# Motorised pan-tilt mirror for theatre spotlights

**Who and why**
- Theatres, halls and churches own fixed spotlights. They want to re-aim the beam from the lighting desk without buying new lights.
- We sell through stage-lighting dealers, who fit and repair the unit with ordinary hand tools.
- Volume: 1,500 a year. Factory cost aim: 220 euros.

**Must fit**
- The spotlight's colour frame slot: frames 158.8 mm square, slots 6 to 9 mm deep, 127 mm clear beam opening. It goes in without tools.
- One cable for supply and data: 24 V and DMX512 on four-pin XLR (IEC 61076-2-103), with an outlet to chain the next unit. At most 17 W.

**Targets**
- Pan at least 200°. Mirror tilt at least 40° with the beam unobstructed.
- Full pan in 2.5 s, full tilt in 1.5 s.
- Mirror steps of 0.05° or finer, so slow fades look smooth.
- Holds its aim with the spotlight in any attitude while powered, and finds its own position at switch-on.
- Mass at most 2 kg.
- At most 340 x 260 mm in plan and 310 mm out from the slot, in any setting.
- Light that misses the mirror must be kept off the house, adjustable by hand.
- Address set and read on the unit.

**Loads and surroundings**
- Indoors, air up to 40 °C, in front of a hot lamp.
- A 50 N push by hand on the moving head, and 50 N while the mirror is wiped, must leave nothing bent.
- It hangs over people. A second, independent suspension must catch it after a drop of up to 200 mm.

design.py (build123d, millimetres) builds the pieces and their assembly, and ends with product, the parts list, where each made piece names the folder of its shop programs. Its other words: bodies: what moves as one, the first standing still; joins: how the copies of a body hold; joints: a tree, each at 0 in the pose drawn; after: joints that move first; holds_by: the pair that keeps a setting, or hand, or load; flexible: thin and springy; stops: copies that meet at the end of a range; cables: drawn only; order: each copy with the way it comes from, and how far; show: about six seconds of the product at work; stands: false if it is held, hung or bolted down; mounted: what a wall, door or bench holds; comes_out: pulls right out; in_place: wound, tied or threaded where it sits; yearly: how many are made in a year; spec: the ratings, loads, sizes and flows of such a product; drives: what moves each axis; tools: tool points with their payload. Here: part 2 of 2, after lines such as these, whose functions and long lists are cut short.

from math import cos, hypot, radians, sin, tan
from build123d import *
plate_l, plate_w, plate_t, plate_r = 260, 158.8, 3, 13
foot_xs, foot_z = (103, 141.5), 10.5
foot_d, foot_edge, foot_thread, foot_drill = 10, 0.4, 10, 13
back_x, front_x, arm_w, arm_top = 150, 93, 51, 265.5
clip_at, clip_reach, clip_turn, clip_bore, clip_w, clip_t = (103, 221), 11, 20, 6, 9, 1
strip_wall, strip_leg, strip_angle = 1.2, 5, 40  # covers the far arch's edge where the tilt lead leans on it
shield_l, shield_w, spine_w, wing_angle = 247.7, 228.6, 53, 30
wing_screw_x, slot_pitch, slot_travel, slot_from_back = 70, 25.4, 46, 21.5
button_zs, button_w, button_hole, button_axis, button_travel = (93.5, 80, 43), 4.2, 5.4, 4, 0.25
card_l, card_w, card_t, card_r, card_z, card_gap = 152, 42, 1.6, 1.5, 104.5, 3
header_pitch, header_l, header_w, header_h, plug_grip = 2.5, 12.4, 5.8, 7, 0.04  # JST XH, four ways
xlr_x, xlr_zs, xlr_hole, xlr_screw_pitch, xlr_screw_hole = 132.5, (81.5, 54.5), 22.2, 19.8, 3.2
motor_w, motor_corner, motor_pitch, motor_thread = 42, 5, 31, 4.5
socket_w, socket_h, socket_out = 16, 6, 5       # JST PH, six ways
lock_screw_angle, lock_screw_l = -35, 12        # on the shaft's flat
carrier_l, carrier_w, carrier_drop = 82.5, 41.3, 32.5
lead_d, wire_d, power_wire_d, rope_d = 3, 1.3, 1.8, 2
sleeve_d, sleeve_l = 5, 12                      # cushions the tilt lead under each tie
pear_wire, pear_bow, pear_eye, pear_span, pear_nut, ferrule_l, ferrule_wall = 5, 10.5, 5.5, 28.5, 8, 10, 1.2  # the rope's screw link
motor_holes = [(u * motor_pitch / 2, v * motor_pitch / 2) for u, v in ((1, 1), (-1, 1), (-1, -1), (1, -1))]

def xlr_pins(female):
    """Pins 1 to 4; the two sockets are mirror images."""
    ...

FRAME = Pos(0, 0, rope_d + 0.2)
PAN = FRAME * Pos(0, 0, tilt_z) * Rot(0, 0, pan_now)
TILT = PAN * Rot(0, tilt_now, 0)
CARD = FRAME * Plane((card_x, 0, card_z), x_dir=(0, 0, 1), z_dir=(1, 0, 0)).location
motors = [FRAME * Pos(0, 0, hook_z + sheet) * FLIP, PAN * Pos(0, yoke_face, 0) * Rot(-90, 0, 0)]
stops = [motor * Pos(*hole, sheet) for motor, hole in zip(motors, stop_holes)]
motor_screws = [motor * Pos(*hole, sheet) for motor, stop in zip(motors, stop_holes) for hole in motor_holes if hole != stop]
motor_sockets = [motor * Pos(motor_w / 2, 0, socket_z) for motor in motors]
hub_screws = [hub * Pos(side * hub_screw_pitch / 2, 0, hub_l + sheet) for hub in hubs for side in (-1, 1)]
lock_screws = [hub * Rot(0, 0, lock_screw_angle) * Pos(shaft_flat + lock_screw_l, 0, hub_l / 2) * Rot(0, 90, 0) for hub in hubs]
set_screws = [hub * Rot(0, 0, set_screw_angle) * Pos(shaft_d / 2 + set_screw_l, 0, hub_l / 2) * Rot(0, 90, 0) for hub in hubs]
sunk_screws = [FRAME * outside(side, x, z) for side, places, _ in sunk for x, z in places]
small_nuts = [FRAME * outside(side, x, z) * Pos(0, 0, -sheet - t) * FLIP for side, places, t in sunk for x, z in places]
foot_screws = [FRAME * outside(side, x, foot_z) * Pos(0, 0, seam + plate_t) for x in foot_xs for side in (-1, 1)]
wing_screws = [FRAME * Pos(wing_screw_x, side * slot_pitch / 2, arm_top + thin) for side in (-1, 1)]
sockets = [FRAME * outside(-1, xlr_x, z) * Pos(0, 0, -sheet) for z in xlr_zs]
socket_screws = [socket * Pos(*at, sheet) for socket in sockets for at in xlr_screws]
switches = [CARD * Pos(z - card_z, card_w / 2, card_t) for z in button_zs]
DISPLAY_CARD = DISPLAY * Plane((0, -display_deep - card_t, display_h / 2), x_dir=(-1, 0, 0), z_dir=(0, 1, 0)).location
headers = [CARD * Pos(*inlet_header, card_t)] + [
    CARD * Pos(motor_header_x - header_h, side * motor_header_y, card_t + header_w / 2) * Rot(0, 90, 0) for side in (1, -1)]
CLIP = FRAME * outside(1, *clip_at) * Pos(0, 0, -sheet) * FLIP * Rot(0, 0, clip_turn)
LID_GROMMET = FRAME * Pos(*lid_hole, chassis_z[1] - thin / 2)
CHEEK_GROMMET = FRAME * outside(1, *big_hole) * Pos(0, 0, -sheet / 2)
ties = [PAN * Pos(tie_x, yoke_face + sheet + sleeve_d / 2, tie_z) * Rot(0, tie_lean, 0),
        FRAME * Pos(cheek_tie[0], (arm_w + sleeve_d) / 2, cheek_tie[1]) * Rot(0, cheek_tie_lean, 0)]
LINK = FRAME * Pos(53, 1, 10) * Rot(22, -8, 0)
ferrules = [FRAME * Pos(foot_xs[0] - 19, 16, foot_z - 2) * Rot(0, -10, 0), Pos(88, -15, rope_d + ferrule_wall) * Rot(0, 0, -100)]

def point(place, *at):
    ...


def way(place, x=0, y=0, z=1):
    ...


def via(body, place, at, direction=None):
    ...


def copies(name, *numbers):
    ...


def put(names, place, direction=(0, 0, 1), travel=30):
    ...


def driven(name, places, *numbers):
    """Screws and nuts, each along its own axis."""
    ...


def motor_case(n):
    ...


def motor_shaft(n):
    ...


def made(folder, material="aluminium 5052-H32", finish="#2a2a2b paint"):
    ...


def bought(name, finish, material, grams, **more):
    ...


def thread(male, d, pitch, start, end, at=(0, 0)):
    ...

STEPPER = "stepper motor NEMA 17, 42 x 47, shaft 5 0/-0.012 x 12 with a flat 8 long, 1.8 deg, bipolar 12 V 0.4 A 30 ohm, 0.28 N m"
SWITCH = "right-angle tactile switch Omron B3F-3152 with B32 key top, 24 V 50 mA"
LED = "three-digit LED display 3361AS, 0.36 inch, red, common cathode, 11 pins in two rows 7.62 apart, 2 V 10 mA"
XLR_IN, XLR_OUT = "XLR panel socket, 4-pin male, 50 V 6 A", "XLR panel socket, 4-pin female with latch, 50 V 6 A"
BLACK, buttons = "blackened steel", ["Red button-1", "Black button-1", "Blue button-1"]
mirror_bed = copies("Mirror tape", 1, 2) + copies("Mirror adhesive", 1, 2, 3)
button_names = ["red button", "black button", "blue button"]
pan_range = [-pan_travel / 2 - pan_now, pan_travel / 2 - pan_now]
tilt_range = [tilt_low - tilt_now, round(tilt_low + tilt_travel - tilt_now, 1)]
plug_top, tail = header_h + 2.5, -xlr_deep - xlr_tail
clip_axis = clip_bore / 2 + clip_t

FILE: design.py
def motor_lead(n, onward):
    """From the card, through the lid and the clip."""
    side = (-1, 1)[n]
    return {"d": lead_d, "finish": "black rubber", "through": [
        via("frame", headers[n + 1], (0, 0, plug_top), (0, 0, 1)),
        via("frame", LID_GROMMET, (-3, side * 4, 0), (0.3, 0, 1)),
        via("frame", CLIP, (clip_reach, 0, clip_axis - side * lead_d / 2), (0, 1, 0)), *onward]}


pan_lead = motor_lead(0, [
    via("frame", FRAME, (92, 8, 246), (-1, -0.4, 0)), via("frame", FRAME, (62, 0, 229)),
    via("frame", motor_sockets[0], (socket_out + 2, 0, 0), (-1, 0, 0))])
# The tilt lead is four high-flex cores in a braided sleeve. It leaves by the cheek's grommet, and is tied outside the hook and
# outside the yoke's leg, each time in a silicone sleeve. The free loop between the sleeves is 165 +-5 long, 25 more than the pan needs.
# It swings round behind the head at R23 or more, 3 from the glass and clear of bare edges; past -75 degrees it leans on the edge strip.
tilt_lead = motor_lead(1, [
    via("frame", FRAME, (101, 19, 238), (-1, 0.2, 0.3)), via("frame", CHEEK_GROMMET, (-2, 0, 0), (-1, 0.2, 0.6)),
    via("frame", FRAME, (72, 30, 241), (-1, 0, 0.5)), via("frame", FRAME, (42, 29, 253), (-1, 0, 0)),
    *[via("frame", ties[1], (0, 0, end * sleeve_l / 2), (0, 0, -1)) for end in (1, -1)],
    via("frame", FRAME, (9, 30.5, 218.5), (-1.05, 0.5, -0.9)),
    via("pan", PAN, (30.5, 45.5, 69.5), (0.8, 1, -0.35)), via("pan", PAN, (51.5, 62.5, 52.5), (0.55, 0.35, -1.05)),
    via("pan", PAN, (58.5, 58, 24.5), (-0.05, -0.65, -1)), via("pan", PAN, (42.5, 34.5, 3.5), (-1, -0.5, -0.5)),
    *[via("pan", ties[0], (0, 0, end * sleeve_l / 2), (0, 0, -1)) for end in (1, -1)],
    via("pan", PAN, (21, 30.5, -24.5), (-0.1, -0.2, -0.8)), via("pan", PAN, (22, 25, -32.5), (0.4, -1, -0.7)),
    via("pan", PAN, (35.5, -13, -2), (-1.2, -0.5, 0.8)), via("pan", motor_sockets[1], (socket_out + 2, 0, 0), (-1, 0, 0))])
wire_colours = ["black plastic", "white plastic", "green plastic", "red plastic"]
link_ds = [power_wire_d, wire_d, wire_d, power_wire_d]  # pins 1 and 4 carry the whole chain's current
socket_links = [{"d": d, "finish": colour, "through": [
    via("frame", sockets[0], (*male, tail), (0, 0, -1)),
    via("frame", sockets[0], (male[0] + aside, (xlr_zs[1] - xlr_zs[0]) / 2, tail - 10), (0, -1, 0)),
    via("frame", sockets[1], (*female, tail), (0, 0, 1))]}
    for d, aside, colour, male, female in zip(link_ds, (0, -1, 1, 2), wire_colours, xlr_pins(False), xlr_pins(True))]
card_feeds = [{"d": wire_d, "finish": colour, "through": [  # looped, so that the chassis can be drawn out
    via("frame", sockets[1], (*female, tail), (0, 0, -1)),
    via("frame", FRAME, (141, 14 + 2 * k, 70), (0, 0, 1)), via("frame", FRAME, (131, 14 + 2 * k, 90), (-1, 0, 0)),
    via("frame", FRAME, (121, 14 + 2 * k, 70), (0, 0, -1)), via("frame", FRAME, (121, 17 - 2 * k, 45), (0, -0.5, -1)),
    via("frame", headers[0], (0, (k - 1.5) * header_pitch, plug_top), (0, 0, -1))]}
    for k, (colour, female) in enumerate(zip(wire_colours, xlr_pins(True)))]

under, over, loop = -rope_d / 2 - 0.1, plate_t + rope_d / 2 + 0.1, foot_d / 2 + rope_d / 2 + 0.2
safety_rope = {"d": rope_d, "finish": "zinc steel", "through": [
    via("frame", ferrules[0], (-6, 0, rope_d / 2), (1, 0, 0)), via("frame", ferrules[0], (6, 0, rope_d / 2), (1, 0, 0)),
    via("frame", FRAME, (foot_xs[0], 16, foot_z + loop), (1, 0, 0)), via("frame", FRAME, (foot_xs[0] + loop, 16, foot_z), (0, 0, -1)),
    via("frame", FRAME, (foot_xs[0], 16, foot_z - loop), (-1, 0, 0)),
    via("frame", ferrules[0], (6, 0, -rope_d / 2), (-1, 0, 0)), via("frame", ferrules[0], (-6, 0, -rope_d / 2), (-1, 0, 0)),
    via("frame", FRAME, (58, 20, under), (-1, 0.5, 0)), via("frame", FRAME, (41, 79, under), (-0.6, 1, 0)),
    via("frame", FRAME, (33, 84, 4), (-1, 0, 0.8)), via("frame", FRAME, (24, 75, 9), (-0.5, -1, 0)),
    via("frame", FRAME, (21, 38, over + 0.5), (0.1, -1, -0.2)), via("frame", FRAME, (29, 8, under), (0.8, -1, 0)),
    via("frame", FRAME, (50, 5, under), (1, 1, 0)), via("frame", FRAME, (87, 77, under), (0, 1, 0)),
    via("frame", FRAME, (82, 84, 2.5), (-1, 0, 0.7)), via("frame", FRAME, (73, 76, 6.5), (-0.6, -1, 0)),
    via("frame", FRAME, (51, 33, over), (-0.3, -1, 0)), via("frame", FRAME, (49, 8, over + 1.5), (0, -1, 0.2)),
    via("frame", FRAME, (49, -9, 10.5), (0, -1, 0)), via("frame", FRAME, (48, -36, 7), (0, -1, -0.1)),
    via("frame", FRAME, (57, -77, 6), (0.4, -1, -0.1)), via("frame", FRAME, (62, -84, 2.5), (1, 0, -1)),
    via("frame", FRAME, (67, -79, under), (0.4, 1, 0)), via("frame", FRAME, (82, -30, under), (0.3, 1, 0)),
    via("frame", ferrules[1], (6, 0, -rope_d / 2), (-1, 0, 0)), via("frame", ferrules[1], (-6, 0, -rope_d / 2), (-1, 0, 0)),
    via("frame", LINK, (pear_span + 1, 0, 0), (0, 0, 1)),
    via("frame", ferrules[1], (-6, 0, rope_d / 2), (1, 0, 0)), via("frame", ferrules[1], (6, 0, rope_d / 2), (1, 0, 0))]}

product = {
    "name": "Moving mirror for a theatre spotlight",
    "yearly": 1500,
    "pieces": {
        "Mounting plate": made("mounting_plate"),
        "Plate spring": {**made("plate_spring", "spring steel", "#55585e steel"), "flexible": True},
        "Control cheek": made("control_cheek"),
        "Far cheek": made("far_cheek"),
        "Chassis": made("chassis"),
        "Shield seat": made("shield_seat"),
        "Light shield": made("light_shield", finish="#4a4a4b paint"),
        "Yoke": made("yoke", "structural steel S355"),
        "Mirror carrier": made("mirror_carrier"),
        "Foot spacer": made("foot_spacer", "aluminium 6061-T6", "aluminium"),
        "Stop spacer": made("stop_spacer", "aluminium 6061-T6", "aluminium"),
        "Pan hub": made("hub", "aluminium 6061-T6", "aluminium"),
        "Tilt hub": made("hub", "aluminium 6061-T6", "#1c1c1c anodised"),
        "Control card": {"folder": "control_card", "material": "FR4", "finish": "green"},
        "Display card": {"folder": "display_card", "material": "FR4", "finish": "green"},
        "Mirror": bought("oval glass mirror 177.8 x 152.4 x 2, chemically toughened, ground edge, 0.1 polyester splinter film for 150 C on its back", "chrome", "glass", 109),
        "Mirror tape": bought("double-sided acrylic foam tape 70 x 6 x 0.5, for 150 C", "dark grey plastic", "acrylic", 0.2),
        "Mirror adhesive": bought("neutral-cure silicone adhesive for mirrors, for 200 C, one dab", "black rubber", "silicone", 0.15),
        "Motor front cap": bought(STEPPER, "aluminium", "aluminium A380", 30, threads=[thread(False, 3, 0.5, 0, -motor_thread - 0.5, at) for at in motor_holes]),
        "Motor stator": bought(STEPPER, "#1c1c1c paint", "steel", 125),
        "Motor coil": bought(STEPPER, "copper", "copper", 5),
        "Motor rear cap": bought(STEPPER, "aluminium", "aluminium A380", 36),
        "Motor tie screw": bought(STEPPER, "zinc steel", "steel", 2),
        "Motor bearing outer ring": bought(STEPPER, "steel", "steel", 3.5),
        "Motor bearing inner ring": bought(STEPPER, "steel", "steel", 1.3),
        "Motor wave washer": bought(STEPPER, BLACK, "spring steel", 0.2),
        "Motor rotor": bought(STEPPER, "steel", "steel", 85),
        "Motor socket": bought(STEPPER, "white plastic", "PA6", 1),
        "Motor plug": bought("crimp plug JST PHR-6, 2 A", "white plastic", "PA6", 0.5),
        "Card plug": bought("crimp plug JST XHP-4, 3 A", "white plastic", "PA6", 0.5),
        "Inlet header": bought("header JST B4B-XH-A, 3 A", "white plastic", "PA6", 0.6),
        "Motor header": bought("side-entry header JST S4B-XH-A, 3 A", "white plastic", "PA6", 0.7),
        "Switch": bought(SWITCH, "black plastic", "PA6", 0.5),
        "Red button": bought(SWITCH, "#e0281e plastic", "ABS", 0.1),
        "Black button": bought(SWITCH, "black plastic", "ABS", 0.1),
        "Blue button": bought(SWITCH, "#2a7de0 plastic", "ABS", 0.1),
        "Display": bought(LED, "black plastic", "PC", 2.5),
        "Display segments": bought(LED, "#b9ab98 plastic", "PC", 0.4),
        "Display header": bought("right-angle pin header 1 x 11, pitch 2, 1 A", "black plastic", "PA6", 0.4),
        "Card post": bought("solder-in spacer M2 x 3, Wuerth 9774030243", "zinc steel", "steel", 0.3, threads=[thread(False, 2, 0.4, -card_gap, card_t - 0.2)]),
        "Input socket": bought(XLR_IN, "black plastic", "PA6-GF30", 6),
        "Input pin": bought(XLR_IN, "gold", "brass", 0.3),
        "Output socket": bought(XLR_OUT, "black plastic", "PA6-GF30", 8),
        "Output contact": bought(XLR_OUT, "gold", "brass", 0.2),
        "Output latch": bought(XLR_OUT, "nickel", "steel", 0.7),
        "Lid grommet": bought("rubber grommet for a 19 hole in 1.2 sheet", "black rubber", "rubber", 1),
        "Cheek grommet": bought("rubber grommet for a 25.4 hole in 2 sheet", "black rubber", "rubber", 1.5),
        "Lead clip": bought("nylon P-clip 6", "black plastic", "PA6", 0.6),
        "Cable tie": {**bought("heat-stabilised nylon cable tie 2.5 x 100, for 105 C", "black plastic", "PA6", 0.2), "flexible": True},
        "Lead sleeve": bought("silicone sleeve 3 x 5, 12 long, for 180 C", "black rubber", "silicone", 0.2),
        "Edge strip": bought("adhesive-lined nylon edge strip for 2 sheet, 32 long, for 105 C", "black plastic", "PA6", 0.6),
        "Screw link": bought("pear-shaped screw link 5 x 50, rated 2 kN", "zinc steel", "steel", 21),
        "Ferrule": bought("wire rope ferrule EN 13411-3 size 2", "aluminium", "aluminium", 0.5),
        "Wing screw": bought("wing screw DIN 316 M4x8", BLACK, "steel", 3, threads=[thread(True, 4, 0.7, 0, -8)]),
        "Cheek screw": bought("countersunk screw ISO 7046 M3x6", BLACK, "steel", 0.4, threads=[thread(True, 3, 0.5, -1.5, -6)]),
        "Foot screw": {"bought": "ISO7045 M4x12", "finish": BLACK},
        "Clip screw": {"bought": "ISO7045 M4x10", "finish": BLACK},
        "Clip nut": {"bought": "ISO10511 M4"},
        "Motor screw": {"bought": "ISO7045 M3x6", "finish": BLACK},
        "Hub screw": {"bought": "ISO7045 M3x8", "finish": BLACK},
        "Lock screw": {"bought": f"ISO7045 M3x{lock_screw_l}", "finish": BLACK},
        "Stop screw": {"bought": "ISO7045 M3x18", "finish": BLACK},
        "Card screw": {"bought": "ISO7045 M2x5", "finish": BLACK},
        "Socket screw": {"bought": "TAPPING 2.9x9.5", "finish": BLACK},
        "Set screw": {"bought": "ISO4026 M4x10", "finish": BLACK},
        "Cheek nut": {"bought": "CLINCH M3"},
        "Seat nut": {"bought": "CLINCH M4"},
        "Rivet": bought("solid countersunk rivet 3 x 6, 90 deg head", "#1c1c1c anodised", "aluminium", 0.1, set=True),
    },
    "bodies": {
        "frame": ["Mounting plate-1"],
        "pan": motor_shaft(1) + motor_case(2) + ["Pan hub-1", "Yoke-1", "Cable tie-1", "Lead sleeve-1", "Motor plug-2", "Stop spacer-2", "Stop screw-2"]
        + copies("Motor screw", 4, 5, 6) + copies("Hub screw", 1, 2) + ["Lock screw-1", "Set screw-1"],
        "tilt": motor_shaft(2) + ["Tilt hub-1", "Mirror carrier-1", "Mirror-1", "Lock screw-2", "Set screw-2"]
        + copies("Hub screw", 3, 4) + mirror_bed,
        "shield": ["Light shield-1"],
        "near wing screw": ["Wing screw-1"],
        "far wing screw": ["Wing screw-2"],
        **{name: [copy] for name, copy in zip(button_names, buttons)},
    },
    # The foot, cheek, set and lock screws and those of hubs, motors and stops go in with medium threadlocker.
    # The foot and cheek screws take up the assembly play at the plate's flanges and the chassis's tab.
    "joins": [
        *[[layer, face, "glue"] for layer in mirror_bed for face in ("Mirror carrier-1", "Mirror-1")],
        *[[f"Rivet-{n + 1}", f"Plate spring-{n // 2 + 1}", "stake"] for n in range(4)],
        # clinch nuts hold by the sheet that flows into their undercut, not by interference
        *[[nut, "Chassis-1", "press"] for nut in copies("Cheek nut", 1, 2, 3, 4)],
        *[[nut, "Shield seat-1", "press"] for nut in copies("Cheek nut", 5, 6, 7, 8) + copies("Seat nut", 1, 2)],
        *[[part, "Control card-1", "solder"] for part in copies("Card post", *range(1, 7)) + copies("Switch", 1, 2, 3)
          + copies("Motor header", 1, 2) + ["Display header-1", "Inlet header-1"]],
        *[[part, "Display card-1", "solder"] for part in ("Display-1", "Display header-1")],
        # plugs hold by their contacts' grip and two small ramps, and pull out by hand
        *[[plug, socket, "press"] for plug, socket in zip(copies("Card plug", 1, 2, 3) + copies("Motor plug", 1, 2),
                                                        ["Inlet header-1"] + copies("Motor header", 1, 2) + copies("Motor socket", 1, 2))],
        ["Cable tie-1", "Yoke-1", "tie"], ["Cable tie-2", "Far cheek-1", "tie"],
        *[[f"Cable tie-{n}", f"Lead sleeve-{n}", "tie"] for n in (1, 2)], ["Edge strip-1", "Far cheek-1", "glue"],
    ],
    "joints": [
        {"name": "pan", "type": "hinge", "on": "frame", "moves": "pan", "at": point(motors[0]), "axis": [0, 0, 1], "range": pan_range},
        {"name": "tilt", "type": "hinge", "on": "pan", "moves": "tilt", "at": point(motors[1]), "axis": way(PAN, 0, 1, 0), "range": tilt_range},
        *[{"name": name, "type": "screw", "on": "frame", "moves": name, "at": point(place), "axis": [0, 0, 1], "pitch": 0.7, "range": [0, 9 * 360], "comes_out": True}
          for name, place in zip(("near wing screw", "far wing screw"), wing_screws)],
        {"name": "shield", "type": "slide", "on": "frame", "moves": "shield", "at": point(FRAME, wing_screw_x, 0, arm_top), "axis": [-1, 0, 0],
         "range": [0, slot_travel], "after": {"near wing screw": 180, "far wing screw": 180}, "holds_by": ["Wing screw-1", "Light shield-1"]},
        *[{"name": name, "type": "slide", "on": "frame", "moves": name, "at": point(place, 0, 0, button_axis), "axis": [0, 1, 0], "range": [0, button_travel]}
          for name, place in zip(button_names, switches)],
    ],
    # Pan and tilt meet their stops one degree past the controller's range
    "stops": [
        *[{"joint": "pan", "at": end, "between": ["Yoke-1", "Stop spacer-1"]} for end in pan_range],
        *[{"joint": "tilt", "at": end, "between": ["Mirror carrier-1", "Stop spacer-2"]} for end in tilt_range],
        *[{"joint": "shield", "at": end, "between": ["Light shield-1", "Wing screw-1"]} for end in (0, slot_travel)],
    ],
    # Both motors drive directly, 64 microsteps to the step, and find home against the stops.
    # Peak is the torque at the drivers' full 0.36 A, rated what 0.30 A gives on the move; the speeds are means over the full travel.
    # At rest tilt holds 0.13 N m with 0.19 A and pan 0.157 with 0.22 A, three times what each is asked in the worst attitude.
    "drives": [
        {"joint": "pan", "by": ["Motor stator-1", "Motor rotor-1"], "rated": 0.2, "peak": 0.25, "speed": 115},
        {"joint": "tilt", "by": ["Motor stator-2", "Motor rotor-2"], "rated": 0.2, "peak": 0.25, "speed": 57.3},
    ],
    "tools": [{"on": "Mirror carrier-1", "at": point(TILT, 0, 0, -carrier_drop), "payload_kg": 0.11}],
    # +24 V, 0.7 A: from the outside supply by XLR pin 4 (pin 1 is 0 V), linked on to the output socket, and by the
    #   four feed wires to J1, the fuse F1 and the diode D1.
    # +5 V, 0.15 A: from the step-down regulator U1, for the processor U2, the receiver U3, the drivers' logic and the display.
    # DMX: XLR pins 2 and 3, by the feed wires to J1 and the RS-485 receiver U3.
    # Display: from the processor by J5 and the display header to the display card.
    # Pan motor, 0.36 A rms a phase at most: chopper driver U4 (2 A), J2, the pan lead. Tilt motor, the same: driver U5, J3, the tilt lead.
    # The drivers limit the current by themselves, shut off on a short or overheating, and stay off until the processor enables them.
    # The processor sets each driver's current over its PDN_UART pin: 0.30 A on the move, 0.22 A (pan) and 0.19 A (tilt) at rest, and the full
    #   0.36 A only for the instant in which one axis speeds up. Left alone, that pin is pulled low and the driver drops to 0.19 A at rest by itself.
    # With warm copper, in air of 40 C: at rest the motors take 3.5 and 2.5 W, a case reaches 55 C (39 C in a room of 25) and the unit takes 7 W;
    #   sweeping both axes without pause, 6.9 W and 76 C (its plug bears 85), and the unit 15.3 W or 0.64 A.
    # A driver loses 0.4 W at most, into the card's copper; the whole card loses 1.6 W and needs no sink or draught.
    # It has no brake, encoder, fan or stop button: it stops when its supply is pulled.
    "cables": [pan_lead, tilt_lead, *socket_links, *card_feeds, safety_rope],
    "order": [
        {"group": "readout", "steps": [{"put": ["Display card-1"]}, put(["Display-1", "Display segments-1"], DISPLAY_CARD)]},
        {"group": "card", "steps": [
            {"put": ["Control card-1"]}, put(copies("Card post", *range(1, 7)), CARD, (0, 0, -1)),
            *[put([f"Switch-{n + 1}", name], CARD) for n, name in enumerate(buttons)],
            put(["Inlet header-1"] + copies("Motor header", 1, 2), CARD),
            put("Display header-1", CARD, (0, 0, -1)), put("@readout", DISPLAY_CARD)]},
        {"group": "chassis", "steps": [
            {"put": ["Chassis-1"]}, *[put(f"Cheek nut-{n}", small_nuts[n - 1], travel=10) for n in (1, 2, 3, 4)],
            put("Lid grommet-1", FRAME), {"put": ["@card"], "path": [[0, 5, 0], [0, 55, 0]]},
            put(copies("Card screw", 1, 2, 3, 4), CARD, (0, 0, -1)),
            *[put(f"Card plug-{n + 1}", place, travel=8) for n, place in enumerate(headers)]]},
        {"group": "seat", "steps": [
            {"put": ["Shield seat-1"]}, put(copies("Seat nut", 1, 2), FRAME, (0, 0, -1)),
            *[put(f"Cheek nut-{n}", small_nuts[n - 1], travel=10) for n in (5, 6, 7, 8)]]},
        {"group": "control side", "steps": [
            {"put": ["Control cheek-1"]},
            put(["Input socket-1"] + copies("Input pin", 1, 2, 3, 4), sockets[0], (0, 0, -1)),
            {"put": ["Output socket-1", "Output latch-1"] + copies("Output contact", 1, 2, 3, 4), "path": [[0, 5, 0], [-6, 0, 0], [0, 30, 0]]},
            *driven("Socket screw", socket_screws, 1, 2, 3, 4)]},
        {"group": "arm", "steps": [
            {"put": ["Far cheek-1"]}, put("Cheek grommet-1", CHEEK_GROMMET), put("Edge strip-1", FRAME * Rot(0, strip_angle / 2, 0), (1, 0, 0), 10),
            put(copies("Foot spacer", 1, 2), FRAME, (0, -1, 0)),
            put("@seat", FRAME, (0, -1, 0), 60), *driven("Cheek screw", sunk_screws, 7, 8),
            put("@control side", FRAME, (0, -1, 0), 60), *driven("Cheek screw", sunk_screws, 5, 6),
            put(motor_case(1) + motor_shaft(1), FRAME, travel=110), *driven("Motor screw", motor_screws, 1, 2, 3),
            put("Stop spacer-1", stops[0]), *driven("Stop screw", stops, 1), put("Motor plug-1", motor_sockets[0], (1, 0, 0), 12)]},
        {"group": "yoke", "steps": [
            {"put": ["Yoke-1"]}, put("Pan hub-1", PAN), *driven("Hub screw", hub_screws, 1, 2),
            put(motor_case(2) + motor_shaft(2), PAN, (0, -1, 0), 70), *driven("Motor screw", motor_screws, 4, 5, 6),
            put("Stop spacer-2", stops[1]), *driven("Stop screw", stops, 2)]},
        {"group": "carrier", "steps": [  # the glass is bonded flat, in a nest that takes its rim and the hub; the tapes hold it while the silicone cures
            {"put": ["Mirror carrier-1"]}, put("Tilt hub-1", TILT, (0, -1, 0), 20), *driven("Hub screw", hub_screws, 3, 4),
            put(mirror_bed, TILT, (0, 0, -1), 10), put("Mirror-1", TILT, (0, 0, -1), 20)]},
        {"put": ["Mounting plate-1"]},
        put(copies("Plate spring", 1, 2), FRAME), put(copies("Rivet", 1, 2, 3, 4), FRAME, (0, 0, -1)),
        put("@arm", FRAME), *driven("Foot screw", foot_screws, 1, 2, 3, 4),
        put("@chassis", FRAME, (-1, 0, 0), 57), *driven("Cheek screw", sunk_screws, 1, 2, 3, 4),
        put("Lead clip-1", CLIP, travel=12), put("Clip screw-1", CLIP, (0, 0, -1)), put("Clip nut-1", CLIP, travel=12),
        put("@yoke", FRAME, (0, 0, -1)), *driven("Lock screw", lock_screws, 1), *driven("Set screw", set_screws, 1),
        put("@carrier", PAN, (0, 1, 0), 85), *driven("Lock screw", lock_screws, 2), *driven("Set screw", set_screws, 2),
        put("Motor plug-2", motor_sockets[1], (1, 0, 0), 12),
        # the sleeves come on the lead, the loop's length apart
        put("Lead sleeve-1", ties[0], travel=15), put("Lead sleeve-2", ties[1], (0, 1, 0), 10), {"put": copies("Cable tie", 1, 2), "in_place": "tied"},
        put("Light shield-1", FRAME, travel=60), put(copies("Wing screw", 1, 2), FRAME),
        # the ferrules are swaged on the rope, which is led round the foot spacer and through the link first
        put("Ferrule-1", FRAME, (-1, 0, 0), 12), put("Ferrule-2", FRAME), put("Screw link-1", FRAME, travel=20),
    ],
    "show": [
        {"move": {"tilt": tilt_range[0]}, "seconds": 0.5},
        {"move": {"pan": pan_range[0]}, "seconds": 1.4},
        {"move": {"tilt": tilt_range[1]}, "seconds": 1},
        {"move": {"pan": pan_range[1], "tilt": -10}, "seconds": 2},
        {"move": {"pan": 0, "tilt": 0}, "seconds": 1},
    ],
    "stands": False,
    "mounted": ["Mounting plate-1"],  # in the spotlight's slot, pressed to its back lip by the two springs
    "spec": {
        "size": [plate_l, shield_w, None], "grams": 1600, "volts": 24, "watts": 17,
        "mates": [["Motor front cap-1", "NEMA 17"]],
        "loads": [
            # the safety rope (7 x 7 steel, breaks at 2.5 kN) as it catches the unit after a drop of 200
            {"on": "Foot spacer-1", "newtons": 1450, "way": [0, 0, -1]},
            {"on": "Motor rear cap-2", "newtons": 50},  # a hand on the head
            {"on": "Mirror carrier-1", "newtons": 50, "way": way(TILT), "at": point(TILT, 0, 0, -carrier_drop)},  # wiping the glass
        ],
    },
}
